Hand-over note after the customer visit

The customer is a specialist maker who sells machines through dealers to sign makers, shopfitters and small sheet shops. They want an open flatbed CO2 laser cutter, 150 W, that cuts and engraves 1300 x 2500 mm sheet, with a head that follows the sheet's height. Volume is 200 a year. It is a middle-priced product: price matters a lot, but dealers won't stand for repeat service calls.

What they need:
- Stock up to 30 mm thick passes under everything that moves. The bed carries 150 kg, spread out.
- One person slides a 40 kg sheet on from the front, at a height between 700 and 900 mm.
- Moves of at least 500 mm/s in both directions. Cut outlines within 0.25 mm over a metre.
- It ships whole through a container door 2.34 m wide. At most 4.0 m long, 1.25 m high with covers shut, and 1000 kg.
- Shops are dusty, with smoke and hot slag. Offcuts must come out at the front.
- A dealer's technician changes the laser source on site with hand tools, leaving the mirrors in place.

What it connects to:
- 230 V single phase, 1.4 kW, from an ordinary socket.
- Two extraction hoses of 150 mm, with the user's own fans.
- The user's chiller, on hoses of 8 mm bore.
- Cutting gas or air at 6 bar, on 6 mm tube.

Safety: users run it in a controlled laser area with eyewear, as the bed is open. The rest of the beam must be enclosed, and opening a cover meant for daily use must stop the laser. So must a loss of cooling water. They want an emergency stop at the front and another at the side. EN 60204-1 and ISO 11553-1 apply.

Materials, processes and suppliers are open.

**Design reasoning**

**What has to move**

The sheet or the head must travel 2500 mm. A moving table needs twice the sheet's length, 5 m, and I have 4.0 m. So the sheet lies still and a gantry runs over it, with a carriage across the gantry and a short vertical slide for the lens.

The next choice is where the laser sits. Fixed at the rear of the frame, its path to the lens would change by 2500 + 1300 = 3800 mm, and the mirrors would have to hold their aim over all of that. Carried on the gantry, only the cross travel changes the path: from the second mirror to the carriage it is 260 to 1560 mm. The price is a gantry of about 85 kg by my estimate, which the long axis has to accelerate.

A metal RF source would be compact, but it doesn't suit a middle price. I take a sealed glass tube, 1650 x 80 mm. It lies behind the beam, which keeps the end boxes down to 1110 mm. The high-voltage supply rides on the gantry below it, so 40 kV never enters a cable chain.

**Two straight rails on a welded frame**

The frame is S235 tube, welded and stress-relieved; a casting or thick plate would eat into the 1000 kg. Each side tube is 80 x 120 x 6 on three legs 1390 mm apart. Half the gantry, 415 N, at mid-span bends it 415 x 1390³ / (48 x 210,000 x 4.2 million) = 0.026 mm.

Rails need flat seats. Milling a 3 m frame after welding would do it, but it ties every machine to a very large mill. Instead I screw a ground bar, 40 x 9.5 mm, to each side tube on 17 shim packs that peel in 0.05 mm layers, and level both bars into one plane within 0.1 mm. That costs fitting time on each machine, and I accept it at 200 a year. Size 20 profile rails go on top, 1580 mm apart, with two blocks each. Folded bellows keep slag and dust off them.

Two motors, one each side, could drive the gantry, but a lost step on one would rack it. I use one 86 mm stepper at the rear, geared 3:1 by belt to a cross shaft that drives a 25 mm steel-corded belt on each side. A motor turn gives 40 mm. At a third of its 8.5 N m holding torque it gives 2.83 x 3 x 0.9 / 0.0191 = 400 N; at half, 600 N. From the limit switch to the rubber buffer there are 28 mm. Stopping from 600 mm/s in that distance takes 0.6² / 0.056 = 6.4 m/s², or about 550 N, and the rotor's own inertia comes on top. That uses up nearly all of the 600 N, so braking from full speed is to be tested; the buffers stand behind it. The 20 mm shaft twists by about 0.05 mm at the belt under 200 N a side. The two sides are nearly equal in length, so the gantry stays square.

**Gantry and head**

The beam is a 6063 extrusion, 80 x 120 mm and 1730 long, with one size 20 rail on top. A second rail would add weight and another levelling job for a carriage of under 3 kg. A 57 mm stepper of 1.9 N m, with the same 3:1 and pulley size, gives about 90 N. Stopping from 700 mm/s in the 8 mm between switch and buffer takes 0.7² / 0.016 = 31 m/s², or 83 N on 2.7 kg, before the rotor's inertia; half the holding torque gives 135 N.

The lens slide weighs about 0.7 kg, 7 N, and its screw motor gives 130 N. The screw has a 2 mm lead and locks itself, so the lens stays up without current. The nozzle travels 45 mm, from 42 mm above the slats to 3 mm below their crests, which lets it follow a thin sheet that sags. A ceramic ring above the nozzle breaks first in a crash. Most plates and blocks here are milled 6061, and the round parts that hold the optics are turned from aluminium and brass, the nozzle from copper.

**What falls through the bed**

Honeycomb gives finer support but clogs with slag. I use 24 aluminium blades at 58.5 mm pitch, dropped into notched supports so that they lift out singly. With 150 kg spread over them each span carries about 20 N, and the longest, 877 mm, sags 0.17 mm. The crests and feet have to be ground bare after anodising, because the height sensor needs the sheet earthed.

Seven ball transfers across the front stand 4 mm proud of the slats, and a sheet rolls in over them. If only three touch, a 40 kg sheet puts 13 kg on each, against a rating of 15.

Below, three folded hoppers lead scrap into three trays. Roofs of 1.5 mm sheet, screwed to the slat supports, shed what lands on the cross members, at 35° to the front and 61° to the rear; the hoppers slope 32°. Behind the last cross member there is no hopper, so its support stands where the nozzle's travel ends, and its roof slopes only to the front. The trays hook together and pull out as a train through the front door. Two 150 mm ducts run through all the hoppers. Each has eleven 25 mm inlets per hopper on its underside, where scrap can't fall in; that is about a third of the duct's section, so that the rear hopper doesn't take most of the draught. How evenly they share it is to be tested.

**Covers, cables and who may open what**

At this volume press tools don't pay, so covers are laser-cut or punched, folded, welded and powder-coated DC01, mostly 1.2 to 2 mm. Coded switches watch the flap, the scrap door and the side panel of each end box, on a two-channel relay that drops the laser's contactor. The tube door is screwed on and has no switch. A flow switch in the return water must close before the laser supply is enabled. One emergency stop is on the front panel, the other on the left pillar's side.

One chain in the right housing takes motor, signal and mains cables, two water hoses and the gas tube. A small one behind the beam feeds the head. The electrical plate sits behind the right skirt, which slides into hooks and comes off with four screws.

Assembly follows the access. The frame is painted and levelled; then come the electrics, rails and Y drive, the bed, and the gantry, built on a bench and lowered onto its blocks. Bellows and housings follow, then the laser with its cables, the gantry covers, the cabinet and the skirts. To change the tube, the technician takes ten screws out of the gantry's back, frees hoses and leads, removes two cradle caps, lifts the tube 12 mm and draws it out rearward. Hood and mirrors stay.

**Against the brief**

Two changes named below are not in the model yet, and both must be in before release.

- Working area 1300 x 2500 mm: met; the strokes are exactly that.
- 150 W: met by the tube's rating; output to be tested.
- Height following: 45 mm of travel is there; its response is to be tested. Missed on acrylic and wood, which don't conduct, so the sensor can't read them. The lens slide needs a second sensor that touches the sheet, and retracts above the nozzle's tip so that 30 mm stock still passes; whether it marks the surface or catches in cuts is to be tested.
- 30 mm stock: met with the nozzle raised; the lowest point over the bed is then the beam, 40 mm above the slats and 36 above the balls.
- 150 kg on the bed: met; it bends the slats to about 3 MPa, and 6063-T6 yields at 170. A sheet that heavy must be lowered on, though: balanced on seven balls it would put 21 kg on each.
- Loading: height met, at 785 mm on the slats and 789 on the balls; the push across the slats is to be tested.
- 500 mm/s: not shown. I plan 600 along and 700 across, but even 500 takes 750 motor turns a minute, and a third of the holding torque is only assumed there. The motors' torque curves at 48 V have to confirm it, then a trial on both axes.
- 0.25 mm over a metre: to be tested. There are no encoders, so a lost step goes unseen until the machine is homed.
- Size: met, at 3595 x 2100 x 1110 mm with covers shut.
- 1000 kg: 800 to 900 by estimate; to be weighed.
- 230 V, 1.4 kW: not shown. The supplies are rated 900 + 350 + 150 = 1400 W, before their own losses, so all at full load they would draw too much. The real loads have to be added up with those losses, and the draw then measured; if it is over, the controller must limit acceleration while the laser fires.
- Extraction, water and gas connections: met, at 150, 8 and 6 mm. The 6 bar gas path is to be pressure-tested.
- Dust and slag: bellows and sealed bearings are in place; their life is to be tested. So is that of belts, chains and hoses, before I can promise dealers no repeat calls.
- Offcuts out at the front: met for what falls into the hoppers. Three cross members lie under the nozzle's travel, two over their full 80 mm and the last over 60, and what landed on bare ones would have to be brushed off. Their roofs shed it into the hoppers; the slope is to be tried with slag.
- Source change: to be tested. The mirrors stay, but the hood leaves only 27 mm above the cradle caps. They can't lift straight over the tube, and have to be slid off the cradles and turned round it. The tube then leaves with under 1 mm to spare between its rear water barb and the hood's rear edge, which has to be raised if the barb catches, and its aim has to be checked.
- Covers that stop the laser: met by the circuit. The scrap door is opened daily, and with key locks alone it would leave the laser on; so it has a coded switch like the flap's, in series with the others.
- Enclosed beam: missed underneath. Covers close it above, in front, behind and at the ends, but it is open downward where the head passes. A bellows round the beam, from the left upright to the carriage, must close it, carried on a guide rail so that it can't sag into the beam, and with the flap's left gas spring moved out of its way. The bellows' folded length is to be worked out, and its material tested against a stray beam.
- Water loss and two emergency stops: met by the circuit. EN 60204-1 and ISO 11553-1 are to be tested.
- Price: not costed. Shimming the rail seats is the labour I would watch.

design.py (build123d, millimetres) builds the pieces and their assembly, and ends with product, the parts list, where each made piece names the folder of its shop programs. Its other words: bodies: what moves as one, the first standing still; joins: how the copies of a body hold; joints: a tree, each at 0 in the pose drawn; stops: copies that meet at the end of a range; loops: pins that close a linkage; couples: gears, screws, belts and cables; cables: drawn only; order: each copy with the way it comes from, and how far; show: about six seconds of the product at work; slings: cloth or cord fast to two bodies; carries: the load of its use; yearly: how many are made in a year; spec: the ratings, loads, sizes and flows of such a product; drives: what moves each axis; tools: tool points with their payload; unit: two parts of one bought reducer or screw. Part 1 of 6:

FILE: design.py
"""Open flatbed CO2 laser cutter, 1300 x 2500 mm, 150 W, with a height-following head."""

import math
from contextlib import contextmanager
from functools import cache

from build123d import *


Y_STROKE, X_STROKE, TRIP = (-1500, 1000), 650, 2  # a limit switch trips just past the working stroke
Y_OVERRUN, X_OVERRUN = 30, 10
Y_RANGE = (Y_STROKE[0] - Y_OVERRUN, Y_STROKE[1] + Y_OVERRUN)
X_RANGE = (-X_STROKE - X_OVERRUN, X_STROKE + X_OVERRUN)
Z_RANGE, Z_DIP = (-45, 0), 3  # the nozzle can follow a sheet that sags this far below the slats' crests
FLAP_RANGE = (0, 90)

# Sheet gauges and metric holes
THIN, SKIN, STOUT, PLATE, THICK = 1.2, 1.5, 2, 3, 4
PITCH = {3: 0.5, 4: 0.7, 5: 0.8, 6: 1, 8: 1.25, 10: 1.5, 16: 2}  # ISO 261, coarse
CLEAR = {3: 3.4, 4: 4.5, 5: 5.5, 6: 6.6, 8: 9}  # ISO 273, medium
CLINCH, STANDOFF_HOLE = {4: 5.4, 5: 6.4}, 4.2  # self-clinching nuts, and standoff M3
SUNK_HEAD = 11.2  # ISO 10642, M5
EDGE_R, CREASE_R, SWEEP_R = 4, 8, 40  # inside radii of the covers' square, oblique and shallow bends
SIDES = (1, -1)  # right, left

# Welded frame
TUBE, TUBE_WALL, TUBE_R, LIGHT_R, SIDE_TUBE_H = 80, 6, 9, 8, 120
RAIL_X = 790
FRAME_FRONT, FRAME_REAR, FRAME_TOP = 85, 3120, 740
FRAME_IN, FRAME_OUT, FRAME_LOW = RAIL_X - TUBE / 2, RAIL_X + TUBE / 2, FRAME_TOP - SIDE_TUBE_H
CROSS_Z, CROSS_TOP = FRAME_LOW + TUBE / 2, FRAME_LOW + TUBE
LEG_PITCH, LEG_LOW = 1390, 120
TIE_Z, TIE_SCREW_Z, TIE_SCREWS = 212, 192, (-550, 0, 550)
LEG_YS = [300 + k * LEG_PITCH for k in range(3)]
TIE_YS = [y + LEG_PITCH // 2 for y in LEG_YS[:-1]]
BAY = 865  # hoppers and cross members catch beam and slag over the nozzle's whole stroke
CROSS_YS = [FRAME_FRONT + TUBE / 2 + k * BAY for k in range(4)]
CROSS_SCREW_XS = (-585, -175.5, 175.5, 585)  # between two slats
FOOT_W, FOOT_T, FOOT_SPAN, FOOT_LOW, FOOT_STUD = 70, 16, (-50, 95), 12, 30
GUSSET, GUSSET_T, GUSSET_Y = [(-45, FOOT_LOW + FOOT_T), (90, FOOT_LOW + FOOT_T), (12, 200), (0, 200), (0, LEG_LOW), (-45, LEG_LOW)], 6, 28
HOPPER = [(745, 690), (745, 660), (230, 337), (230, 317)]  # x and z of one side; what falls between two slats also passes the ducts
DUCT_D, DUCT_X, DUCT_Z, DUCT_L = 150, 110, 400, 3000
INLET_D, INLETS, INLET_PITCH = 25, 11, 65
RUNNER, RUNNER_T, RUNNER_X, RUNNER_SPAN = 40, 4, 245, (150, 3100)
TRAY_W, TRAY_L, TRAY_H = 478, BAY - 10, 55
TRAY_HOOK, TRAY_HOOK_W = [(0, 45), (0, 22), (18, 22), (18, 10)], 50  # y and z from the tray's rear wall
DECK_ARM_Y, CAP_INSET = -200, 2

# Bed
BED_HALF, DECK_Z = 720, 775
SLATS, SLAT_PITCH, SLAT_T, SLAT_H, SLAT_TOP, SLAT_SPAN = 24, 58.5, 6, 35, 785, (127, 2777)
SLAT_XS = [(k - (SLATS - 1) / 2) * SLAT_PITCH for k in range(SLATS)]
SLAT_SECTION = [(-3, 0), (3, 0), (3, 24), (0.75, SLAT_H), (-0.75, SLAT_H), (-3, 24)]
SUPPORT_HALF, SUPPORT_H, SUPPORT_WEB, SUPPORT_SCREW_Y = 690, 70, 5, 25
BED_EARTH = (660, 30)  # x and height on the last slat support
# Roofs over the cross members under the nozzle's travel: heights above these, and how far the two kinds reach from a support's web
ROOF_HALF, ROOF_TOP, ROOF_SCREW_Z, ROOF_KNEE, ROOF_EAVE, ROOF_RUNS = X_STROKE + 3, 48, 43, 37, -5, (60, 23)
BALL_XS, BALL_Y = [215 * k for k in range(-3, 4)], 105
BALL_BAR, BALL_BAR_HALF, BALL_SCREWS = (40, 70), 695, 21
LEDGE, LEDGE_SPAN, LEDGE_SCREW_Z = (50, 70), (86, 3240), 718
LEDGE_SCREW_YS = (260, 1160, 2060, 2960)

# Profile rails: width, height, waist, hole pitch, hole, counterbore, its depth
RAIL_20, RAIL_12 = (20, 17.5, 14.6, 60, 6, 9.5, 8.5), (12, 8, 10, 25, 3.5, 6, 4.5)
# Their blocks: top, underside, width, length, steel length, hole pitches along and across, thread, its depth
BLOCK_20, BLOCK_12 = (30, 4.6, 44, 77.5, 50.5, 36, 32, 5, 6), (13, 3, 27, 45.4, 32.4, 20, 20, 3, 3.5)

# HTD belts: pitch, back above and land below the pitch line, half a tooth
HTD5 = (5, 1.17, 0.57, [(0.6, 1.94), (1.1, 1.5), (1.45, 0)])
HTD3 = (3, 0.85, 0.38, [(0.35, 1.1), (0.65, 0.85), (0.85, 0)])
DRIVE_TEETH, MOTOR_TEETH, WHEEL_TEETH = 24, 20, 60  # 3 : 1, 40 mm a motor turn
DRIVE_R = DRIVE_TEETH * HTD5[0] / (2 * math.pi)
BELT_BACK, BELT_LAND = DRIVE_R + HTD5[1], DRIVE_R - HTD5[2]
# Pulleys: belt, teeth, belt width, flange thickness, hub diameter, hub length, bore, key width, set screw
PULLEYS = {
    "Y drive pulley": (HTD5, DRIVE_TEETH, 25, 1.5, 36, 10, 20, 6, 5),
    "Y wheel": (HTD5, WHEEL_TEETH, 15, 1.5, 40, 10, 20, 6, 5),
    "Y pinion": (HTD5, MOTOR_TEETH, 15, 1.5, 28, 10, 14, 5, 5),
    "X drive pulley": (HTD5, DRIVE_TEETH, 15, 1.5, 27, 10, 12, 0, 5),
    "X wheel": (HTD3, WHEEL_TEETH, 9, 1, 27, 10, 12, 0, 5),
    "X pinion": (HTD3, MOTOR_TEETH, 9, 1, 20, 8, 8, 0, 4),
}
# Stepper motors: flange, length, hole pitch, hole, flange thickness, pilot, its height, shaft, its length
NEMA34, NEMA23, NEMA17 = (86, 118, 69.6, 6.5, 9, 73, 2, 14, 37), (56.4, 76, 47.14, 5.1, 5, 38.1, 1.6, 8, 21), (42.3, 40, 31, 3, 4.5, 22, 2, 8, 100)

# Y axis
GANTRY_Y = 1870
SEAT_W, SEAT_T, SEAT_L, SEAT_SINK, Y_RAIL_L = 40, 9.5, 3150, 0.4, 3140
# No mill takes the welded frame, so the seats are levelled on it with shim packs, from 0 to twice this thick
SHIM_T, SHIM_D, SHIMS, SHIM_PITCH = 2, 36, 17, 180
Y_RAIL_MID = FRAME_FRONT + SEAT_L / 2
SEAT_Z, SHIM_YS = FRAME_TOP + SHIM_T, [(k - SHIMS / 2) * SHIM_PITCH for k in range(SHIMS)]
Y_RAIL_Z = SEAT_Z + SEAT_T
PAD, PAD_OFFSET, PILLOW_H, PILLOW_BOLTS = (80, 20, 130), 20, 33.3, 95  # seats for UCP204
PILLOW_XS = (810, 90, -90, -810)
SHAFT_Y, SHAFT_Z, SHAFT_D = FRAME_REAR + PAD[1] + PILLOW_H, 670, 19.95
CENTRE_SHAFT_L, CROSS_SHAFT_L, CROSS_SHAFT_END, COUPLING_X = 320, 722, 884, 161
KEY_L, KEY_FROM_END = 28, 20  # DIN 6885 A 6 x 6
Y_BELT_X, Y_CENTRES, Y_STAGE_X, Y_STAGE_CENTRES = 865, 3050, -5, 120.8
Y_MOTOR_X, Y_MOTOR_BACK, Y_MOUNT_T = -22, 8, 5
Y_MOTOR_Y, Y_MOTOR_Z = SHAFT_Y + Y_MOTOR_BACK, SHAFT_Z - math.sqrt(Y_STAGE_CENTRES ** 2 - Y_MOTOR_BACK ** 2)
Y_MOUNT_SCREWS = [(-52, 636), (-52, 686)]  # x and z
GUARD, GUARD_Y, GUARD_L, GUARD_SCREWS, GUARD_SCREW_Z = [(0, 730), (0, 700), (60, 700), (60, 645)], 3158, 204, (48, 90), 720
SADDLE_HALF, SADDLE_SPAN, SADDLE_T, BLOCK_SPREAD = 110, (-28, 97), 15, 70
SADDLE_Z = Y_RAIL_Z + BLOCK_20[0]
SADDLE_TOP = SADDLE_Z + SADDLE_T
JAW, JAW_SCREWS, JAW_GROOVES = (44, 82, 8), (34, 60), (16, 3, 2.2)  # belt clamp, grooved from end to end: eight teeth of each belt end
HANGER_H, HANGER_SCREW_X, HANGER_SCREW_Y = SADDLE_Z - SHAFT_Z - BELT_BACK, 853, 20
STOP_L, STOP_T, STOP_REACH, STOP_SPAN, STOP_SCREWS, STOP_SCREW_Z = 80, 6, 50, (700, 745), (30, 50, 70), 718
# Rubber buffers: diameter, length, stud, its length. Two of Y take the gantry's 15 J and its drive's thrust in half their length.
X_BUFFER, Y_BUFFER, Y_BUFFER_AT = (15, 20, 4, 8), (30, 30, 8, 20), (33, 722)
SENSOR_L, SENSOR_RIM, Y_SENSOR_Z = 45, 10, 767
SENSOR_GAP = 4  # a limit switch senses 6; those of X and Y stand beside the travel, so that nothing can strike them
STOP_YS = [GANTRY_Y + end + way * (JAW[1] / 2 + Y_BUFFER[1]) for end, way in zip(Y_RANGE, (-1, 1))]
Y_SENSOR_X = RAIL_X + BLOCK_20[2] / 2 + SENSOR_GAP  # its target is the steel flank of a guide block
Y_SENSOR_YS = [GANTRY_Y + end + way * (TRIP + BLOCK_SPREAD + BLOCK_20[4] / 2) for end, way in zip(Y_STROKE, (-1, 1))]
BELLOWS_SPAN, BELLOWS_LOW, BELLOWS_TOP, FOLDS, FOLD_DEPTH = (738, 905), 779, 822, 68, 22
BELLOWS_SCREW, BELLOWS_SCREW_Z, GUIDE_W, GUIDE_LOW, GUIDE_PLAY, GUIDE_EVERY = 20, 789, 36, 760, 0.3, 4
ANCHOR_W, ANCHOR_SPAN, ANCHOR_SCREW = 52, (740, 797), 12

# Belt tensioners, alike on both axes
SLIDER, SLIDER_W, SLIDER_T, SLIDER_SLOTS = (-20, 95), 40, 12, (40, 75)
JACK_AT, JACK, JACK_SCREWS = 115, (20, 50), 15
IDLER_L, IDLER_D, IDLER_FLANGE, IDLER_OUT = 30, 33.2, 42, 20
STUD_PROFILE = [(5.5, 0), (5.98, 1), (5.98, 12), (7, 12), (7, 20), (4.995, 20), (4.995, 49), (4.5, 49.5)]  # g6 in the bearings, and short of the outer one
BEARING_W = 8  # 6000 and 6001

# Gantry
BEAM_W, BEAM_H, BEAM_HALF, BEAM_TOP, BEAM_WALL = 80, 120, 865, 945, 6
BEAM_Z, BEAM_REAR = BEAM_TOP - BEAM_H / 2, GANTRY_Y + BEAM_W / 2
BEAM_PORTS, BEAM_DOWELS, DOWEL_SEAT, DOWEL_DEPTH = (60, 100), 33, 5.98, 12
DOWEL_D, DOWEL_SLOT = 6, (8, 6.03)  # ISO 2338 m6; one dowel locates an upright, and the other, in a slot, only keeps it from turning
BEAM_ROOMS = [  # half of each of the two voids
    [(22, 50), (22, 46), (26, 42), (34, 42), (34, 9), (27, 6), (24, 2)],
    [(24, -2), (27, -6), (34, -9), (34, -42), (26, -42), (22, -46), (22, -54)],
]
UPRIGHT_T, UPRIGHT_SCREW_Y = 15, 55
UPRIGHT = [(70, SADDLE_TOP), (70, 826, 10), (165, 850, 3), (165, 1050, 6), (95, 1050, 6), (95, 950, 10)]  # half
UPRIGHT_OUT = BEAM_HALF + UPRIGHT_T
X_RAIL_L, X_RAIL_Y, X_BELT_Y = 1420, 1852, 1875
CARRIAGE_Z, CARRIAGE_T, CARRIAGE_HALF = BEAM_TOP + BLOCK_20[0], 10, 50
CARRIAGE_TOP = CARRIAGE_Z + CARRIAGE_T
X_SHAFT_X, X_SHAFT_Z, X_CENTRES, X_STAGE_Y, X_STAGE_CENTRES = 785, CARRIAGE_TOP + BELT_BACK, 1650, 1927.5, 87.9
X_IDLER_X, X_MOTOR_X = X_SHAFT_X - X_CENTRES, X_SHAFT_X + X_STAGE_CENTRES
X_PLATE_T, X_PLATE_SCREWS = 8, [(x, z) for x in (760, 845) for z in (868, 915)]
X_MOTOR_SLIDE = (-6.5, 1.5)  # inward, the belt lifts over the pinion's flange; outward, it tightens
X_PLATE_TOP, X_GUARD_SPAN, X_GUARD_BACK, X_GUARD_LOW, X_GUARD_SCREWS = 1040, (749, 905), 37, 953, (777, 870)
X_SHAFT_Y, X_SHAFT_L, X_SHAFT_D, X_FLAT, X_FLAT_L = 1855, 89, 12.01, 5.5, 10
CARTRIDGE_L, CARTRIDGE_D, CARTRIDGE_FLANGE, CARTRIDGE_SCREWS, SPACER_L = 30, 38, 58, 34, 3
X_STOP_X, X_STOP_Y, X_STOP_Z, X_STOP_SCREWS = X_RANGE[1] + CARRIAGE_HALF + X_BUFFER[1], 1843, 980, (21, 35)
X_STOP_W, X_STOP_L, X_SENSOR_AT, VANE_SPAN = 26, 44, (20, 25), (-7, 11)
X_SENSOR_X, VANE_Y = X_STOP_X + X_SENSOR_AT[0], X_STOP_Y - X_SENSOR_AT[1]
X_SENSOR_Z = CARRIAGE_TOP - SENSOR_GAP  # its target is the underside of the vane, which lies on the carriage
VANE_HALF = X_SENSOR_X - X_STROKE - TRIP
SHELF_Z, SHELF_RIM, SHELF_SCREW_Z = 850, 885, 872
SHELF_SCREW_XS, SHELF_END_YS = (-660, -330, 50, 560, 690), (95, 145)

# Beam path
OPTIC_SPREAD, BEAM_WAY, MIRROR_H, MIRROR_W, MIRROR_GAP = 130, 20, 30, 50, 4
LENS_Y, LASER_Y, OPTIC_Z = GANTRY_Y - OPTIC_SPREAD, GANTRY_Y + OPTIC_SPREAD, CARRIAGE_TOP + MIRROR_H
MIRROR_SCREW_X, MIRROR_SCREW_Y, ADJUSTER_R, PULL_R = -18, 18, 22, 21
LASER_L, LASER_D, BARB_X, BARB_OUT, BARB_Z, TERMINAL_X = 1650, 80, 690, 50, 1050, 750
CRADLE_X, CRADLE_T, CRADLE_Z, CRADLE_SCREWS, LINER_T = 480, 20, 905, 30, 2
CRADLE_EARS, CRADLE_EAR_H, CRADLE_SPAN = ((-50, 0), (62, -30)), 28, (-58, 69)  # y and z; the rear one is low, so that the tube lifts 12 and leaves rearward
CRADLE_FEET, CRADLE_WAY_Y, CRADLE_WAY_Z, LINER_SQUEEZE = (84, 70), 28, 952, 1
SPRING, SPRING_L = (0.8, 6, 14), 10  # wire, diameter and free length; fitted length
SUPPLY_AT, JUNCTION_AT, SHELF_EARTH = (250, 2018), (630, 2010), (414, 2000)  # on the shelf
# Turned pieces as radius and height: the outside from the bottom up, then the bore
MIRROR_PLATE = ([(25.5, -2), (26, -1.5), (26, 9.5), (25.5, 10)], [(13, -2), (13, 0), (15.1, 0), (15.1, 2.5), (16.2, 2.5), (16.2, 4.5), (16, 4.5), (16, 10)])  # the mirror stands proud of its pocket, so the ring bears on it alone
LOCK_RING = ([(15.4, 0), (16, 0.6), (16, 6.4), (15.4, 7)], [(11, 0), (11, 7)])  # M32 x 1
ADJUSTER = ([(1.2, 0), (2, 0.8), (2, 18), (1.6, 18), (1.6, 20), (5, 20), (5, 25.5), (4.5, 26)], [])  # M4 x 0.5
NOZZLE = ([(2.5, 0), (10, 10), (10, 14), (6.2, 14), (6.2, 16), (7, 16), (7, 20.4), (6.4, 21)], [(1.25, 0), (1.25, 4), (4, 5.65), (4, 21)])
# The focus sleeve screws 3 in and 2 out from where it is drawn: the focus then lies from 4 below the nozzle's tip to 1 above it.
FOCUS_SLEEVE = ([(15.4, 24), (16, 24.6), (16, 38.4), (15.4, 39), (13.65, 39), (13.65, 45.5), (12.5, 45.5), (12.5, 47.5), (13.65, 47.5), (13.65, 48.5), (13.15, 49)], [(10, 24), (10, 34), (10.5, 34), (10.5, 49)])
FOCUS_NUT = ([(20.5, 27), (21, 27.5), (21, 30.5), (20.5, 31)], [(16, 27), (16, 31)])  # M32 x 1
LENS_HOLDER = ([(19.5, 31), (20, 31.5), (20, 82.5), (19.5, 83)],
               [(16, 31), (16, 40), (16.2, 40), (16.2, 42), (14.3, 42), (13.7, 43), (13.7, 52), (11, 52), (11, 61), (12.6, 61), (12.6, 61.9), (13.7, 61.9), (13.7, 63.8), (16.2, 63.8), (16.2, 65.8), (16, 65.8), (16, 83)])
BARREL = ([(15.4, 75), (16, 75.6), (16, 81), (15.2, 81), (15.2, 83), (19, 83), (19, 107), (15.2, 107), (15.2, 109), (16, 109), (16, 118), (15, 119), (15, 140.5), (14.5, 141)], [(12.25, 75), (12.25, 141)])
BEAM_TUBE = ([(11.5, -58), (12, -57), (12, 0), (9.2, 0), (9.2, 2), (10, 2), (10, 8.4), (9.4, 9)], [(7.5, -58), (7.5, 9)])

# Z axis
NOZZLE_Z, Z_SCREW_Y, Z_BASE_Y, Z_BASE_T, Z_BASE_LOW = SLAT_TOP - Z_DIP - Z_RANGE[0], 1788, 1818, 10, 860
Z_RAIL_L, Z_RAIL_Z, ARM_Z, ARM_T, SLIDE_T, ARM_SCREW_X = 100, 917.5, 940, 12, 5, 15
SLIDE_Y = Z_BASE_Y - BLOCK_12[0]
Z_STOPS = [(11.5, ARM_Z + end + way * (BLOCK_12[3] / 2 + 5)) for end, way in zip(Z_RANGE, (-1, 1))]  # two M6 heads
SLEEVE_SEAL_Z, GAS_PORT_Z, LENS_Z, LENS_SEAL_Z = 46.5, 56.5, 61, 62.9  # above the nozzle's tip; the focus lies 62.2 below the lens's flat face
WING_X, WING_Y, Z_BASE_SCREW_XS, PREAMP_AT = 32, 1777, (-42, -22, 22, 42), (-38, 900)

# Cable chains: width, height, outer radius, links in the bend, side plate, cross bar, end piece's length
Y_CHAIN, X_CHAIN = (75, 35, 180, 11, 5, 4, 44), (26, 20, 60, 8, 2.5, 4, 40)
Y_CHAIN_X, Y_BEND_Y, Y_CHAIN_FIXED, Y_CHAIN_MOVING, Y_TRAY_SPAN = 952.5, 2305, 1295, 1766, (1270, 3020)
X_CHAIN_Y, X_BEND_X, X_CHAIN_FIXED, X_TRAY_SPAN = 1932, -350, 100, (-715, 125)
Y_TRAY_Z = FRAME_LOW + THIN
Y_CHAIN_LOW, X_CHAIN_LOW = Y_TRAY_Z + STOUT, SHELF_Z + PLATE + STOUT
Y_CHAIN_TOP, CHAIN_SCREWS, TRAY_PLAY = Y_CHAIN_LOW + 2 * Y_CHAIN[2], 10, 2

# Free leads
GAS_BOW, PROBE_BOW = (105, 1770, 895), (-72, 1765, 848)  # crowns of the bows that give the gas tube and the nozzle's lead their slack for Z
STRAP_LOOP = 30  # along the hinge: slack in the flap's earth lead
SIGNAL_LEAN = 20  # the head's signal cable rises forward, clear of the tube's cradles

# Side housings
HOUSING_L, HOUSING_SEAM, HOUSING_IN, HOUSING_X, HOUSING_TOP, HOUSING_LOW = 3270, 1395, 722, 1050, 840, 400
WAIST_X, WAIST_LOW, WAIST_TOP, WAIST_END = 1035, 580, 640, 3250
COVER_X, RIM_X, CROWN_X, RETURN_X, NOSE_L, TAIL_Y = 890, 995, 1030, 945, 75, 3245
HOUSING = [(1035, HOUSING_TOP), (HOUSING_X, 825), (HOUSING_X, WAIST_TOP), (WAIST_X, WAIST_TOP), (WAIST_X, WAIST_LOW), (HOUSING_X, 565), (1015, HOUSING_LOW), (RETURN_X, HOUSING_LOW)]
NOSE_BROW, NOSE_CHIN, CHIN_Y = 795, 466, 55
STRIP_W, STRIP_T, STRIP_L, STRIP_END_L = 52, 3, 3245, 36
RIB_YS, RIB_SCREW_XS, RIB_SCREW_Y, RIB_IN = (150, 765, 1380, 2250, 2975), (772, 808), 24, 1003
COVER_LIP, TOP_BAR_X, TOP_BAR_H, TOP_BAR_SPAN, RIB_ARM_H = 14, 914, 25, (85, 1390), 45  # under the closed top, where people lean
DRIP_PAN_X, DRIP_PAN_Y, DRIP_PAN_RIM = (842, 1001), (1365, 3235), 12

# Skirts and rear
SKIRT_X, SKIRT_LOW, SKIRT_FRONT = 1000, 110, 130
SKIRT_END_X, SKIRT_END_ZS = 982, (170, 340)
SKIRT_HOOK_Z = HOUSING_LOW - SKIN - 0.2
SKIRT_HOOK = [(RIB_IN, 425, 8), (926, 425, 5), (926, 386, 5), (968, 386, 3), (968, 394), (958, SKIRT_HOOK_Z), (941, SKIRT_HOOK_Z), (941, 412), (1016, 412)]  # a rib's foot
VENT, VENT_PITCH, VENTS, VENT_Y, VENT_ZS = (11, 36), 35, 20, 2085, (214, 278)
PANEL_TOP, PANEL_SCREW_ZS, PANEL_EARTH, SKIRT_EARTH, MOTOR_LEAD = 612, (160, 360), (860, 170), (987, 3090), (-200, 560)
REAR_DECK_Y, REAR_DECK_SCREWS = 2780, [(s * 710, y) for s in SIDES for y in (2830, 3200)]
COVER_BEAM, COVER_BEAM_YS = (40, 32), (2810, 3040)
# Unions, flow switch and hoses of the cooling water lie under the bed, outside the electrical bay.
PORTS = {"mains": (870, 235), "network": (930, 235), "gas": (870, 300), "water out": (340, 300), "water in": (700, 300)}  # x and z
FLOW_SWITCH, FLOW_SWITCH_AT, FLOW_SWITCH_EARS = (70, 26, 50), (520, 300), [(0, -19), (0, 19)]

# Front cabinet
DECK_BREAK, CAP_Y, CAP_Z, CAP_LOW, CAP_R, CAP_IN = -35, -305, 720, 650, 28, 735
DECK_SLOPE = math.atan2(DECK_Z - CAP_Z, DECK_BREAK - CAP_Y)
FASCIA_Y, FASCIA_KNEE, FASCIA_R, BROW_Y = -290, 685, 50, -215
BROW_Z = DECK_Z - (DECK_BREAK - BROW_Y) * math.tan(DECK_SLOPE)
BROW_SLOPE = math.atan2(BROW_Z - FASCIA_KNEE, BROW_Y - FASCIA_Y)
PILLAR_Y, PILLAR_TOP, PILLAR_R = -325, 640, 6
PILLAR_EDGE = [(790, PILLAR_TOP), (772, 622), (772, 250), (793, 235), (793, SKIRT_LOW)]
WINDOW_LOW, WINDOW_TOP, WINDOW_HALF, WINDOW_LEAN, WINDOW_R, DOOR_Y = 233, 702, 580, 10, 30, -260
LOCK_X, LOCK_Z, HOOK_X = 395, 655, 350
KEYPAD, KEYPAD_AT, KEYPAD_CUT, KEYPAD_STUDS = (300, 170, 3), (562, -128), (262, 122), (282, 110)
GRILLE, GRILLE_AT, GRILLE_CUT, GRILLE_SCREWS = 170, (-150, 226), 125, 148
CONSOLE = {"Emergency stop": (50, 36), "Start button": (50, -36)}  # the two large buttons on the keypad
CONSOLE_ROOM = 44  # behind each
STOP_BUTTON_AT, KEY_SWITCH_AT, SWITCH_HOLE = (-170, 660), (-90, 660), 22.3  # a second stop and the key, on the left pillar's side

# Gantry covers
BOX_IN, BOX_LOW, BOX_TOP, BOX_SHOULDER, BOX_R = 738, 850, 1110, 1080, 6
BOX_FRONT, BOX_REAR, BOX_SIDE = (1655, 1675), (2105, 2065), (1037, 1015, 985)  # from the bottom up
BULKHEAD_T, BULKHEAD_SPAN, BULKHEAD_SCREWS = 5, (888, 945), [(s * 150, z) for s in SIDES for z in (902, 934)]
FRONT_PANEL, FRONT_PANEL_X = [(-107, 22), (104, 22), (104, 202), (76, 232), (-107, 232)], 863  # across, and up the slope
SIDE_PANEL = [(1722, 12), (2060, 12), (2088, 40), (2064, 200), (2044, 218), (1686, 218)]
SIDE_WINDOW, SIDE_SWITCH = [(1740, 45, 10), (2040, 45, 10), (2040, 190, 10), (1715, 190, 10)], (2056, 165)  # behind the side panel
SIDE_POST_L, SIDE_POSTS = 12, [(1745, 28), (2040, 28), (1715, 204), (2030, 204)]
SIDE_GAP = SIDE_POST_L - SKIN
HOOD_HALF, HOOD_TOP, HOOD_REAR, HINGE_Y = 736, 1095, 2092, 1890
HOOD_SCREW_XS, HOOD_TAB_YS, HOOD_TAB_Z = (-600, -200, 200, 600), (1930, 2020), 1081
CHEEK_LOW, HOOD_LIP_Z, HOOD_KNEE = 1070, 1071, BOX_LOW + (BOX_REAR[0] - HOOD_REAR + THIN) * (BOX_TOP - BOX_LOW) / (BOX_REAR[0] - BOX_REAR[1])
TUBE_WAY, TUBE_DOOR_HALF, TUBE_DOOR_SPAN = (LASER_L + 26, 112), 862, (948, 1087)  # the opening in the gantry's back, and its cover
TUBE_DOOR_SCREW_X, TUBE_DOOR_SCREW_Z, TUBE_DOOR_EARTH_Z = 851, 1080, 1000
HOOD_EARTH_X, BOX_EARTH_X, COVER_EARTH_Y, FLAP_EARTH_Y, STUD_LUG = 660, 775, 1925, 1850, 2.6
FLAP_Y, BAND_Y, BAND = 1660, 1678, (930, 972)
HINGE_X, HINGE, HINGE_SCREWS = 370, (60, 90, 6.5), (36, 60)
HANDLE_X, HANDLE_Z, HANDLE_W = 525, 915, 136
FLAP_SLIT = [(692, 912), (692, 888), (672, 868), (635, 868), (635, 870), (671, 870), (690, 889), (690, 912)]
LIGHT_BAR, LIGHT_BAR_Z = (720, 10, 18), 954
REST_X, REST_Z, REST_H, REST_T = 724, 877, 22, 6
COVER_SWITCH_D, TAG, COVER_GAP = 12, (8, 1.5), 0.5
TAG_RECESS_D, TAG_RECESS_DEPTH = 18, 1  # drilled in the flap's rest, where the tag swings in at a slant
SIDE_SWITCH_OUT, FLAP_SWITCH_Y = SIDE_GAP - TAG[1] - COVER_GAP, FLAP_Y + THIN + TAG[1] + COVER_GAP
TAG_SINK = 0.5  # the scrap door's tag is glued into a recess this deep
DOOR_SWITCH, DOOR_SWITCH_Y = (470, 690), DOOR_Y - TAG_SINK + TAG[1] + COVER_GAP  # x and z, behind the lintel of the scrap door's frame
# Two gas springs of 80 N. Shut, they lift 7.1 N m of the flap's 12.6; at 90 degrees, 11.2 against its 6.4.
STRUT_FOOT, STRUT_HEAD, STRUT_FACE, FLAP_RIB_T = (1673, 897), (1817, 1070), 727, 8
STRUT_BODY, STRUT_ROD, STRUT_END, SHOULDER_L = 180, 175, 16, 10  # gas spring 6/15 on ISO 7379 screws
STRUT_X = STRUT_FACE - SHOULDER_L / 2

# Electrical bay behind the right skirt
BAY_T, BAY_SPAN, BAY_LOW, BAY_TOP, BAY_SCREW_ZS, BAY_Z = STOUT, (1660, 3110), 210, 540, (255, 440), 340
BAY_X = FRAME_OUT + BAY_T
LOOM_X, LOOM_Z = BAY_X + 20, 550  # where wires leave the units, and where they run to the chain
# Units on the plate: y, z, width, length, height
UNITS = {
    "X driver": (1800, BAY_Z, 34, 100, 76), "Z driver": (1860, BAY_Z, 34, 100, 76), "Controller": (2010, BAY_Z, 185, 125, 32),
    "Logic supply": (2300, BAY_Z, 97, 159, 30), "Motor supply": (2430, BAY_Z, 115, 215, 30), "Y driver": (2550, BAY_Z, 52, 132, 97),
    "Gas valve": (2930, 300, 40, 26, 70),
}
# Supplies: hole pitches across and along, thread, its depth, terminals, vents along and across, their middle
SUPPLIES = {"Logic supply": ((77, 117), 3, 2, 7, (16, 10), -8.5), "Motor supply": ((50, 150), 4, 4, 9, (14, 12), 26.5)}
TERMINAL_PITCH, TERMINAL_STEP = 9.5, 17
BOARD, BOARD_Y, BOARD_SCREWS, STANDOFF_L = (70, 60, 1.6), 2180, (60, 50), 10
DIN_Y, DIN_L, DIN_SCREWS, EARTH_AT = 2738, 276, 128, (2870, 265)  # EN 60715 rail 35 x 7.5
DIN_UNITS = {"Safety relay": (22.5, 99, 112), "Contactor": (45, 77, 80), "Terminal row": (48, 50, 42), "Breaker": (36, 82, 70)}  # width, length, height
DIN_ROW = {  # unit and y
    "stop relay": ("Safety relay", 2632), "guard relay": ("Safety relay", 2657), "main contactor": ("Contactor", 2695), "laser contactor": ("Contactor", 2742),
    "terminals": ("Terminal row", 2791), "breaker": ("Breaker", 2835),
}
HOUSING_EARTH = (1018, RIB_YS[-1], 520)
WIRE_DUCT, WIRE_DUCT_Y, WIRE_DUCT_Z, WIRE_DUCT_SCREWS = (50, 60), 2160, 495, (-360, 0, 360)
WIRE_DUCT_SLOT = 10  # lengthwise, in a duct's floor; it takes up the scatter of the screws' places and the PVC's growth
LOOM_WAY, LOOM_WAY_X, BAY_FLOOR_Z, BAY_FLOOR_X = (112, 34), 938, 115, 976

# Details of bought units
MOTOR_KEY_L, MOTOR_KEY_AT, COUPLING_SCREWS = 25, 21, (-22, -8, 8, 22)
PILLOW_SEAT, PILLOW_SHORT, PILLOW_GRUB = 47, 12.7, 26.2  # UCP204
DISPLAY, DISPLAY_X, DISPLAY_RISE, KEYS = (130, 118), -66, 4, [(14, 105, y) for y in (-45, 0, 45)]
BELLOWS_ENDS = {"Front": (FRAME_FRONT, GANTRY_Y - SADDLE_HALF), "Rear": (GANTRY_Y + SADDLE_HALF, FRAME_FRONT + SEAT_L)}

EX, EY, EZ = Vector(1, 0, 0), Vector(0, 1, 0), Vector(0, 0, 1)
CUT = Mode.SUBTRACT


# ---------------------------------------------------------------- features

def spot(axis, u, v, s):
    """The point s along an axis, with u and v on the other two in the order x, y, z."""
    return Vector({"x": (s, u, v), "y": (u, s, v), "z": (u, v, s)}[axis])


def at(point, z=EZ, x=None):
    z = Vector(z).normalized()
    return Location(Plane(Vector(point), x_dir=(EY if abs(z.X) > 0.5 else EX) if x is None else x, z_dir=z))


def corners(a, b):
    return [(i * a / 2, j * b / 2) for i in SIDES for j in SIDES]


def symmetric(half):
    return [*half, *[(-p[0], *p[1:]) for p in half[::-1]]]


def block(xs, ys, zs, mode=Mode.ADD):
    with Locations(tuple(sum(span) / 2 for span in (xs, ys, zs))):
        Box(*[abs(b - a) for a, b in (xs, ys, zs)], mode=mode)


def about(size, middle=0):
    return middle - size / 2, middle + size / 2


def rod(d, start, way, length, mode=Mode.ADD):
    with Locations(at(start, way)):
        Cylinder(d / 2, length, align=(Align.CENTER, Align.CENTER, Align.MIN), mode=mode)


def outline(points):
    """A sketch through (u, v) or (u, v, corner radius)."""
    with BuildSketch(mode=Mode.PRIVATE) as sketch:
        with BuildLine():
            Polyline(*[p[:2] for p in points], close=True)
        make_face()
        for u, v, radius in [p for p in points if len(p) == 3]:
            fillet(sketch.vertices().sort_by_distance((u, v, 0))[0], radius)
    return sketch.sketch


def prism(axis, points, span, mode=Mode.ADD):
    plane = {"x": Plane.YZ.offset(span[0]), "y": Plane.XZ.offset(-span[0]), "z": Plane.XY.offset(span[0])}[axis]
    extrude(plane * outline(points), amount=span[1] - span[0], dir=spot(axis, 0, 0, 1), mode=mode)


def holes(d, points, way, depth):
    with Locations(*[at(p, way) for p in points]):
        Cylinder(d / 2, depth, align=(Align.CENTER, Align.CENTER, Align.MIN), mode=CUT)


def tapped(d, points, way, depth):
    """Blind threads, drilled three pitches deeper."""
    holes(d, points, way, depth)
    holes(round(d - PITCH[d] + 0.01, 1), points, way, depth + 3 * PITCH[d])


def slots(length, width, points, way, along, depth):
    with BuildSketch(*[Plane(at(p, way, along)) for p in points], mode=Mode.PRIVATE) as sketch:
        SlotOverall(length, width)
    extrude(sketch.sketch, amount=depth, dir=way, mode=CUT)


def hexagon(flats, span, mode=Mode.ADD):
    with BuildSketch(Plane.XY.offset(span[0]), mode=Mode.PRIVATE) as sketch:
        RegularPolygon(flats / 2, 6, major_radius=False)
    extrude(sketch.sketch, amount=span[1] - span[0], mode=mode)


def turned(outside, bore=(), mode=Mode.ADD):
    """A revolve about z; both profiles run from the bottom up."""
    back = list(bore)[::-1] or [(0, outside[-1][1]), (0, outside[0][1])]
    revolve(Plane.XZ * outline([*outside, *back]), Axis.Z, mode=mode)


def box_tube(axis, w, h, span, wall=TUBE_WALL, r=TUBE_R):
    for inset, mode in ((0, Mode.ADD), (wall, CUT)):
        prism(axis, symmetric([(w / 2 - inset, inset - h / 2, r - inset), (w / 2 - inset, h / 2 - inset, r - inset)]), span, mode)


def folded(axis, rows, t, span=None, radii=None, r=None):
    """Sheet folded along an axis. rows: (u, v) of one face's section, or (u, v, from, to) where the sheet's ends differ from span.
    The metal lies to the left of the rows, or to the right if t is negative. radii: inside radius by row; r, or one thickness, elsewhere."""
    rows = [(*row, *span) if len(row) == 2 else row for row in rows]
    points = [Vector(*row[:2]) for row in rows]
    lift = lambda p, s: spot(axis, p.X, p.Y, s)
    left = lambda way: Vector(-way.Y, way.X)
    ways = [(b - a).normalized() if (b - a).length > 1e-6 else None for a, b in zip(points, points[1:])]
    solids, leg, way = [], [], next(w for w in ways if w is not None)

    def close_leg():
        rim = [lift(p, a) for p, a, _ in leg] + [lift(p, b) for p, _, b in leg[::-1]]
        rim = [p for p, q in zip(rim, rim[1:] + rim[:1]) if (p - q).length > 1e-6]
        solids.append(Solid.extrude(Face(Wire.make_polygon(rim)), lift(left(way) * t, 0)))

    for k, (point, row, onward) in enumerate(zip(points, rows, [*ways, None])):
        turn = 0 if onward is None else math.atan2(way.cross(onward).Z, way.dot(onward))
        if abs(turn) < 1e-6:
            leg.append((point, *row[2:]))
            continue
        hand = math.copysign(1, turn)
        radius = (radii or {}).get(k, r or abs(t)) + (abs(t) if hand * t > 0 else 0)
        setback = radius * math.tan(abs(turn) / 2)
        start = point - way * setback
        leg.append((start, *row[2:]))
        close_leg()
        edge = Face(Wire.make_polygon([lift(start, row[2]), lift(start, row[3]), lift(start + left(way) * t, row[3]), lift(start + left(way) * t, row[2])]))
        pivot = Axis(lift(start + left(way) * hand * radius, 0), lift(way, 0).cross(lift(onward, 0)))
        solids.append(Solid.revolve(edge, math.degrees(abs(turn)), pivot))
        leg, way = [(point + onward * setback, *row[2:])], onward
    close_leg()
    return solids[0].fuse(*solids[1:]).clean() if solids[1:] else solids[0]


def raised_panel(face, height):
    """A shallow pan on z = 0: its face runs anticlockwise, and its rims are folded down 60 degrees and mitred."""
    drop = height - THIN / 2
    spread, setback = drop / math.tan(math.radians(60)), (EDGE_R + THIN) * math.tan(math.radians(30))
    points = [Vector(*p, height) for p in face]
    ways = [(b - a).normalized() for a, b in zip(points, points[1:] + points[:1])]
    with BuildPart() as panel:
        prism("z", face, (height - THIN, height))
        for k, (a, b, way) in enumerate(zip(points, points[1:] + points[:1], ways)):
            mitres = [(spread - 0.5) * math.tan(math.radians(way.get_angle(other) / 2)) for other in (ways[k - 1], ways[(k + 1) % len(ways)])]
            length = (b - a).length
            rows = [(2, 0, 2, length - 2), (-setback, 0), (-setback - spread, -drop, -mitres[0], length + mitres[1])]
            add(at(a, EZ, way) * folded("x", rows, THIN, (0, length), r=EDGE_R))
    return panel.part


def other_hand(part):
    with BuildPart() as mirrored:
        add(mirror(part, about=Plane.YZ, mode=Mode.PRIVATE))
    return mirrored.part


def rail_holes(rail, length):
    count = int((length - 14) // rail[3]) + 1
    return [(k - (count - 1) / 2) * rail[3] for k in range(count)]


def window(grow, top, radius=WINDOW_R):
    """The door opening as x and z, grown at its sides and sill."""
    low = WINDOW_LOW - grow
    return symmetric([(window_x(low, grow), low, radius + grow), (window_x(top, grow), top)])


def window_x(z, grow=0):
    lean = math.radians(WINDOW_LEAN)
    return WINDOW_HALF + grow / math.cos(lean) + (z - WINDOW_LOW) * math.tan(lean)


def box_span(z, inset=0):
    """Front and rear of an end box at a height."""
    share = (z - BOX_LOW) / (BOX_TOP - BOX_LOW)
    return tuple(a + (b - a) * share + way * inset * math.hypot(1, (b - a) / (BOX_TOP - BOX_LOW)) for (a, b), way in ((BOX_FRONT, 1), (BOX_REAR, -1)))


KEYPAD_PLACE = Pos(*KEYPAD_AT, DECK_Z - (DECK_BREAK - KEYPAD_AT[1]) * math.tan(DECK_SLOPE)) * Rot(math.degrees(DECK_SLOPE), 0, 0)
MIRROR_TILT = Rot(0, 45, 0)
STRUT_WAY = (spot("x", *STRUT_HEAD, 0) - spot("x", *STRUT_FOOT, 0)).normalized()
GRUB_TURNS = [Rot(0, 0, angle) for angle in (-60, 60)]


def on_box_rear(x, z, out=0):
    """On the leaning plane that the backs of end boxes and hood share."""
    return at((x, box_span(z)[1], z), (0, BOX_TOP - BOX_LOW, BOX_REAR[0] - BOX_REAR[1])) * Pos(0, 0, out)


def on_box_side(s, u=0, v=0):
    """On the leaning side of an end box, at y = u and v up the slope."""
    return at((s * BOX_SIDE[0], u, BOX_LOW), (s * (BOX_SHOULDER - BOX_LOW), 0, BOX_SIDE[0] - BOX_SIDE[1]), EY * s) * Pos(0, v, 0)


# ---------------------------------------------------------------- frame and bed

@cache
def make_right_side_tube():
    mid, idler = FRAME_TOP - SIDE_TUBE_H / 2, SHAFT_Y - Y_CENTRES
    with BuildPart() as tube:
        box_tube("y", TUBE, SIDE_TUBE_H, (FRAME_FRONT, FRAME_REAR))
        holes(6, [(x - RAIL_X, y + RIB_SCREW_Y, -SIDE_TUBE_H / 2) for x in RIB_SCREW_XS for y in RIB_YS], EZ, TUBE_WALL)
        holes(6, [(TUBE / 2, y + way * d, STOP_SCREW_Z - mid) for y, way in zip(STOP_YS, (-1, 1)) for d in STOP_SCREWS], -EX, TUBE_WALL)
        holes(5, [(0, Y_RAIL_MID + y, SIDE_TUBE_H / 2) for y in SHIM_YS], -EZ, TUBE_WALL)
        holes(5, [(-TUBE / 2, y, LEDGE_SCREW_Z - mid) for y in LEDGE_SCREW_YS], EX, TUBE_WALL)
        holes(6, [(TUBE / 2, idler + u, SHAFT_Z - mid + v) for u, v in tensioner_screws()], -EX, TUBE_WALL)
        holes(5, [(TUBE / 2, GUARD_Y - d, GUARD_SCREW_Z - mid) for d in GUARD_SCREWS], -EX, TUBE_WALL)
    return tube.part


def make_left_side_tube():
    return other_hand(make_right_side_tube())


def make_leg():
    with BuildPart() as leg:
        box_tube("z", TUBE, TUBE, (LEG_LOW, FRAME_LOW))
        holes(5, [(TUBE / 2, 0, z) for z in BAY_SCREW_ZS], -EX, TUBE_WALL)
        holes(5, [(0, TUBE / 2, z) for z in PANEL_SCREW_ZS], -EY, TUBE_WALL)
    return leg.part


def make_cross_member():
    with BuildPart() as member:
        box_tube("x", TUBE, TUBE, about(2 * FRAME_IN))
        holes(6, [(x, SUPPORT_SCREW_Y, TUBE / 2) for x in CROSS_SCREW_XS], -EZ, TUBE_WALL)
        holes(6, [(x, -TUBE / 2, 0) for x in CROSS_SCREW_XS], EY, TUBE_WALL)
    return member.part


def make_rear_member():
    with BuildPart() as member:
        box_tube("x", TUBE, TUBE, about(2 * FRAME_IN))
        holes(6, [(x, TUBE / 2, z - CROSS_Z) for x, z in Y_MOUNT_SCREWS], -EY, TUBE_WALL)
    return member.part


def make_cross_tie():
    with BuildPart() as tie:
        box_tube("x", TUBE, TUBE, about(2 * FRAME_IN), THICK, LIGHT_R)
        holes(5.5, [(0, 0, -TUBE / 2)], EZ, THICK)  # weld vent
    return tie.part


def make_side_tie():
    with BuildPart() as tie:
        box_tube("y", TUBE, TUBE, about(LEG_PITCH - TUBE), THICK, LIGHT_R)
        holes(4, [(TUBE / 2, y, TIE_SCREW_Z - TIE_Z) for y in TIE_SCREWS], -EX, THICK)
    return tie.part


def make_tube_cap(size=(TUBE, SIDE_TUBE_H), t=GUSSET_T):
    w, h = [side / 2 - CAP_INSET for side in size]
    with BuildPart() as cap:
        prism("y", symmetric([(w, -h, LIGHT_R - CAP_INSET), (w, h, LIGHT_R - CAP_INSET)]), (-t, 0))
    return cap.part


def make_ball_bar_cap():
    return make_tube_cap(BALL_BAR, PLATE)


def make_deck_arm():
    root, under, tip = FRAME_FRONT - GUSSET_T, DECK_Z - STOUT, on_deck(DECK_ARM_Y, STOUT)
    with BuildPart() as arm:
        prism("x", [(root, FRAME_LOW + 6), (root, FRAME_TOP - 6), (10, under, 4), (DECK_BREAK + STOUT * math.tan(DECK_SLOPE / 2), under, SWEEP_R), (*tip, 4), (DECK_ARM_Y, 715, 4)], about(GUSSET_T))
    return arm.part


def make_rail_seat():
    with BuildPart() as seat:
        block(about(SEAT_W), about(SEAT_L), (0, SEAT_T))
        holes(5, [(0, y, 0) for y in rail_holes(RAIL_20, Y_RAIL_L)], EZ, SEAT_T)
        with Locations(*[(0, y, SEAT_T) for y in SHIM_YS]):
            CounterSinkHole(CLEAR[5] / 2, SUNK_HEAD / 2 + SEAT_SINK, counter_sink_angle=90)
        for end in SIDES:
            tapped(5, [(s * ANCHOR_SCREW, end * SEAT_L / 2, SEAT_T / 2) for s in SIDES], EY * -end, 8)
    return seat.part


def make_bearing_pad():
    with BuildPart() as pad:
        Box(*PAD)
        holes(10, [(PAD_OFFSET, -PAD[1] / 2, s * PILLOW_BOLTS / 2) for s in SIDES], EY, PAD[1])
    return pad.part


def make_foot_plate():
    with BuildPart() as foot:
        block(FOOT_SPAN, about(FOOT_W), (0, FOOT_T))
        holes(16, [(FOOT_STUD, 0, 0)], EZ, FOOT_T)
    return foot.part


def make_foot_gusset():
    with BuildPart() as gusset:
        prism("y", GUSSET, about(GUSSET_T))
    return gusset.part


def make_ball_bar():
    with BuildPart() as bar:
        box_tube("x", *BALL_BAR, about(2 * BALL_BAR_HALF), THICK, LIGHT_R)
        holes(4, [(x + s * BALL_SCREWS, 0, BALL_BAR[1] / 2) for x in BALL_XS for s in SIDES], -EZ, THICK)
    return bar.part


def make_hopper_front():
    with BuildPart() as wall:
        prism("y", symmetric([(x + 4, z) for x, z in HOPPER]), about(SKIN))
    return wall.part


def make_hopper_wall():
    with BuildPart() as wall:
        add(make_hopper_front())
        holes(DUCT_D + 0.4, [(s * DUCT_X, -SKIN / 2, DUCT_Z) for s in SIDES], EY, SKIN)
    return wall.part


def make_hopper_slope():
    with BuildPart() as slope:
        add(folded("y", HOPPER, -SKIN, about(BAY - TUBE - 2 * SKIN), r=CREASE_R))
    return slope.part


def duct_inlets():
    middles = [k * BAY + (BAY - TUBE) / 2 - SKIN for k in range(len(CROSS_YS) - 1)]
    return [(0, y + (k - (INLETS - 1) / 2) * INLET_PITCH, -DUCT_D / 2) for y in middles for k in range(INLETS)]


def make_exhaust_duct():
    """It starts at the front hopper's front wall and draws through holes in its underside, where no scrap falls in."""
    with BuildPart() as duct:
        rod(DUCT_D, (0, 0, 0), EY, DUCT_L)
        holes(DUCT_D - 2 * THIN, [(0, 0, 0)], EY, DUCT_L)
        holes(INLET_D, duct_inlets(), EZ, DUCT_D / 2)
    return duct.part


def make_tray_runner():
    with BuildPart() as runner:
        prism("y", [(0, 0), (RUNNER, 0), (RUNNER, RUNNER_T), (RUNNER_T, RUNNER_T), (RUNNER_T, RUNNER), (0, RUNNER)], about(RUNNER_SPAN[1] - RUNNER_SPAN[0]))
    return runner.part


def make_scrap_tray():
    with BuildPart() as tray:
        for axis, across, along in (("y", TRAY_W, TRAY_L), ("x", TRAY_L, TRAY_W)):
            add(folded(axis, [(-across / 2, TRAY_H), (-across / 2, 0), (across / 2, 0), (across / 2, TRAY_H)], SKIN, about(along - 4 * SKIN)))
        slots(100, 22, [(0, -TRAY_L / 2, 32)], EY, EX, SKIN)  # hand hole
    return tray.part


def make_tray_hook():
    """It hangs in the next tray's hand hole, so that the trays pull out as a train; they can be lifted apart only in front of the hoppers."""
    with BuildPart() as hook:
        add(folded("x", TRAY_HOOK, STOUT, about(TRAY_HOOK_W)))
    return hook.part


def make_slat_support():
    with BuildPart() as support:
        add(folded("x", [(SUPPORT_WEB, SUPPORT_H), (SUPPORT_WEB, 0), (38, 0)], PLATE, about(2 * SUPPORT_HALF)))
        with Locations(*[(x, SUPPORT_WEB, SLAT_TOP - CROSS_TOP - SLAT_H / 2) for x in SLAT_XS]):
            Box(SLAT_T + 0.4, 4 * PLATE, SLAT_H, mode=CUT)
        holes(CLEAR[6], [(x, SUPPORT_SCREW_Y, 0) for x in CROSS_SCREW_XS], EZ, PLATE)
        holes(CLEAR[4], [(-BED_EARTH[0], SUPPORT_WEB, BED_EARTH[1]), *[(x, SUPPORT_WEB, ROOF_SCREW_Z) for x in CROSS_SCREW_XS]], EY, PLATE)
    return support.part


def make_long_roof(run=ROOF_RUNS[0]):
    """Its upper edge lies on a slat support's web, at y = 0; it sheds what lands on a cross member into the hopper."""
    with BuildPart() as roof:
        add(folded("x", [(0, ROOF_TOP), (0, ROOF_KNEE), (run, ROOF_EAVE)], SKIN, about(2 * ROOF_HALF)))
        holes(CLEAR[4], [(x, 0, ROOF_SCREW_Z) for x in CROSS_SCREW_XS], EY, SKIN)
    return roof.part


def make_short_roof():
    return make_long_roof(ROOF_RUNS[1])


def make_slat():
    with BuildPart() as slat:
        prism("y", SLAT_SECTION, (0, SLAT_SPAN[1] - SLAT_SPAN[0]))
    return slat.part


def make_left_ledge(way=1):
    """An angle along y with its corner on the axis; its long leg, along x, hangs down in the machine."""
    short, long = LEDGE
    with BuildPart() as ledge:
        prism("y", [(0, 0), (long, 0), (long, THICK), (THICK, THICK), (THICK, short), (0, short)], sorted(way * y for y in LEDGE_SPAN))
        holes(CLEAR[5], [(DECK_Z - LEDGE_SCREW_Z, way * y, 0) for y in LEDGE_SCREW_YS], EZ, THICK)
        holes(4, [(0, way * y, FRAME_IN - x) for x, y in REAR_DECK_SCREWS if x > 0], EX, THICK)
    return ledge.part


def make_right_ledge():
    return make_left_ledge(-1)


# ---------------------------------------------------------------- Y drive

def tensioner_screws():
    """Along the belt from the idler's axis, and across it."""
    return [*[(u, 0) for u in SLIDER_SLOTS], *[(JACK_AT, s * JACK_SCREWS) for s in SIDES]]


def shaft_profile(d, length):
    return [(d / 2 - 1, 0), (d / 2, 1), (d / 2, length - 1), (d / 2 - 1, length)]


def make_centre_shaft(length=CENTRE_SHAFT_L, key=CENTRE_SHAFT_L / 2):
    with BuildPart() as shaft:
        turned(shaft_profile(SHAFT_D, length))
        slots(KEY_L, 6, [(6.5, 0, key)], EX, EZ, 4)
    return shaft.part


def make_cross_shaft():
    return make_centre_shaft(CROSS_SHAFT_L, KEY_FROM_END)


def make_y_motor_mount():
    face, axis = Y_MOTOR_X + Y_MOUNT_T, SHAFT_Y - FRAME_REAR
    with BuildPart() as mount:
        add(folded("z", [(-68, 0), (face, 0), (face, 30), (face, 30, 500, 625), (face, 110, 500, 598)], Y_MOUNT_T, (500, 704)))
        slots(14, CLEAR[6], [(x, 0, z) for x, z in Y_MOUNT_SCREWS], EY, EZ, Y_MOUNT_T)  # slides down to tighten the belt
        holes(NEMA34[5] + 0.3, [(Y_MOTOR_X, axis + Y_MOTOR_BACK, Y_MOTOR_Z)], EX, Y_MOUNT_T)
        holes(6, [(Y_MOTOR_X, axis + Y_MOTOR_BACK + u, Y_MOTOR_Z + v) for u, v in corners(NEMA34[2], NEMA34[2])], EX, Y_MOUNT_T)
    return mount.part


def make_pulley_guard():
    with BuildPart() as guard:
        add(folded("y", GUARD, SKIN, about(GUARD_L)))
        holes(CLEAR[5], [(0, s * d, GUARD_SCREW_Z) for s in SIDES for d in GUARD_SCREWS], EX, SKIN)
    return guard.part

def make_idler_slider():
    with BuildPart() as slider:
        prism("z", [(SLIDER[0], -SLIDER_W / 2, 8), (SLIDER[1], -SLIDER_W / 2, 3), (SLIDER[1], SLIDER_W / 2, 3), (SLIDER[0], SLIDER_W / 2, 8)], (0, SLIDER_T))
        holes(12, [(0, 0, 0)], EZ, SLIDER_T)
        slots(22, CLEAR[6], [(u, 0, 0) for u in SLIDER_SLOTS], EZ, EX, SLIDER_T)
    return slider.part


def make_jack_block():
    with BuildPart() as jack:
        block(about(JACK[0]), about(JACK[1]), (0, SLIDER_T))
        holes(CLEAR[6], [(0, s * JACK_SCREWS, 0) for s in SIDES], EZ, SLIDER_T)
        holes(6, [(-JACK[0] / 2, 0, SLIDER_T / 2)], EX, JACK[0])
    return jack.part


def make_idler_stud():
    with BuildPart() as stud:
        turned(STUD_PROFILE)
        tapped(6, [(0, 0, STUD_PROFILE[-1][1])], -EZ, 15)
    return stud.part


def idler_profile(belt_w):
    low, high = about(belt_w + 2, IDLER_L / 2)
    outside = [(IDLER_FLANGE / 2, 0), (IDLER_FLANGE / 2, low), (IDLER_D / 2, low), (IDLER_D / 2, high), (IDLER_FLANGE / 2, high), (IDLER_FLANGE / 2, IDLER_L)]
    seat = [(13.5, 0), (12.995, 0.5), (12.995, BEARING_W), (11, BEARING_W)]  # bearing 6000, N7
    return outside, seat + [(r, IDLER_L - z) for r, z in seat[::-1]]


def make_y_idler(belt_w=25):
    with BuildPart() as idler:
        turned(*idler_profile(belt_w))
    return idler.part


def make_x_idler():
    return make_y_idler(15)


@cache
def make_y_stop():
    """On the side tube's outer face, below the bellows. Its face at y = 0 carries the buffer that meets the belt hanger; the ear above, a limit switch."""
    sensor, top, neck = Y_SENSOR_YS[0] - STOP_YS[0], STOP_SPAN[1], -3 * STOP_T
    low, high = about(2 * SENSOR_RIM, Y_SENSOR_Z)
    with BuildPart() as stop:
        add(folded("z", [(0, -STOP_L), (0, 0), (STOP_REACH, 0)], -STOP_T, STOP_SPAN))
        prism("x", [(-STOP_L, top), (neck, top), (neck, low, 4), (sensor + SENSOR_RIM, low, 4), (sensor + SENSOR_RIM, high, 4), (-STOP_L / 2, high, 4)], (0, STOP_T))
        holes(CLEAR[6], [(0, -d, STOP_SCREW_Z) for d in STOP_SCREWS], EX, STOP_T)
        holes(Y_BUFFER[2], [spot("y", *Y_BUFFER_AT, 0)], -EY, STOP_T)
        holes(8, [(0, sensor, Y_SENSOR_Z)], EX, STOP_T)  # M8 x 1
    return stop.part


def make_opposite_y_stop():
    return other_hand(make_y_stop())


def make_bellows_anchor():
    with BuildPart() as anchor:
        prism("y", symmetric([(ANCHOR_W / 2, z, 3) for z in ANCHOR_SPAN]), (-THICK, 0))
        holes(CLEAR[5], [(s * ANCHOR_SCREW, 0, SEAT_Z + SEAT_T / 2) for s in SIDES], -EY, THICK)
        holes(4, [(s * BELLOWS_SCREW, 0, BELLOWS_SCREW_Z) for s in SIDES], -EY, THICK)
    return anchor.part


def saddle_screws():
    return [(u, s * BLOCK_SPREAD + v) for s in SIDES for u, v in corners(BLOCK_20[6], BLOCK_20[5])]


def make_saddle():
    with BuildPart() as saddle:
        block(SADDLE_SPAN, about(2 * SADDLE_HALF), (0, SADDLE_T))
        fillet(saddle.edges().filter_by(Axis.Z), 2)
        holes(CLEAR[5], [(*p, 0) for p in saddle_screws()], EZ, SADDLE_T)
        holes(CLEAR[6], [(HANGER_SCREW_X - RAIL_X, s * HANGER_SCREW_Y, 0) for s in SIDES], EZ, SADDLE_T)
        holes(CLEAR[8], [(BEAM_HALF + UPRIGHT_T / 2 - RAIL_X, s * UPRIGHT_SCREW_Y, 0) for s in SIDES], EZ, SADDLE_T)
        for end in SIDES:
            tapped(4, [(s * BELLOWS_SCREW, end * SADDLE_HALF, BELLOWS_SCREW_Z - SADDLE_Z) for s in SIDES], EY * -end, 9)
    return saddle.part


def make_belt_hanger():
    with BuildPart() as hanger:
        block(about(JAW[0]), about(JAW[1]), (0, HANGER_H))
        holes(44, [(-JAW[0] / 2, 0, 42)], EX, JAW[0])
        tapped(5, [(*p, 0) for p in corners(*JAW_SCREWS)], EZ, 13)
        tapped(6, [(HANGER_SCREW_X - Y_BELT_X, s * HANGER_SCREW_Y, HANGER_H) for s in SIDES], -EZ, 17)
    return hanger.part


def make_belt_jaw():
    with BuildPart() as jaw:
        block(about(JAW[0]), about(JAW[1]), (0, JAW[2]))
        with GridLocations(1, HTD5[0], 1, JAW_GROOVES[0]):  # grooves for the teeth of both belt ends
            Box(JAW[0], JAW_GROOVES[1], 2 * JAW_GROOVES[2], mode=CUT)
        holes(CLEAR[5], [(*p, 0) for p in corners(*JAW_SCREWS)], EZ, JAW[2])
    return jaw.part


# ---------------------------------------------------------------- gantry and X drive

def beam_section(stock=0):
    """Outline and voids of the extrusion, as y and z."""
    w, h = BEAM_W / 2, BEAM_H / 2
    return symmetric([(w - 2, -h), (w, 2 - h), (w, h + stock)]), [symmetric(room) for room in BEAM_ROOMS]


def make_gantry_beam():
    rim, rooms = beam_section()
    with BuildPart() as beam:
        prism("x", rim, about(2 * BEAM_HALF))
        for room in rooms:
            prism("x", room, about(2 * BEAM_HALF), CUT)
        holes(5, [(x, X_RAIL_Y - GANTRY_Y, BEAM_H / 2) for x in rail_holes(RAIL_20, X_RAIL_L)], -EZ, 10)
        tapped(5, [(s * (X_STOP_X + d), X_STOP_Y - GANTRY_Y, BEAM_H / 2) for s in SIDES for d in X_STOP_SCREWS], -EZ, 9)
        holes(5, [(x, BEAM_W / 2, SHELF_SCREW_Z - BEAM_Z) for x in SHELF_SCREW_XS], -EY, BEAM_WALL)
        holes(6, [(s * x, BEAM_W / 2, z - BEAM_Z) for s in SIDES for x, z in X_PLATE_SCREWS], -EY, BEAM_WALL)
        for end in SIDES:
            tapped(8, [(end * BEAM_HALF, *p) for p in corners(*BEAM_PORTS)], EX * -end, 27)
            holes(DOWEL_SEAT, [(end * BEAM_HALF, s * BEAM_DOWELS, 0) for s in SIDES], EX * -end, DOWEL_DEPTH)
            with Locations(*[at((end * (BEAM_HALF - DOWEL_DEPTH), s * BEAM_DOWELS, 0), EX * -end) for s in SIDES]):
                Cone(2.9, 0, 1.7, align=(Align.CENTER, Align.CENTER, Align.MIN), mode=CUT)  # the drill's point
    return beam.part
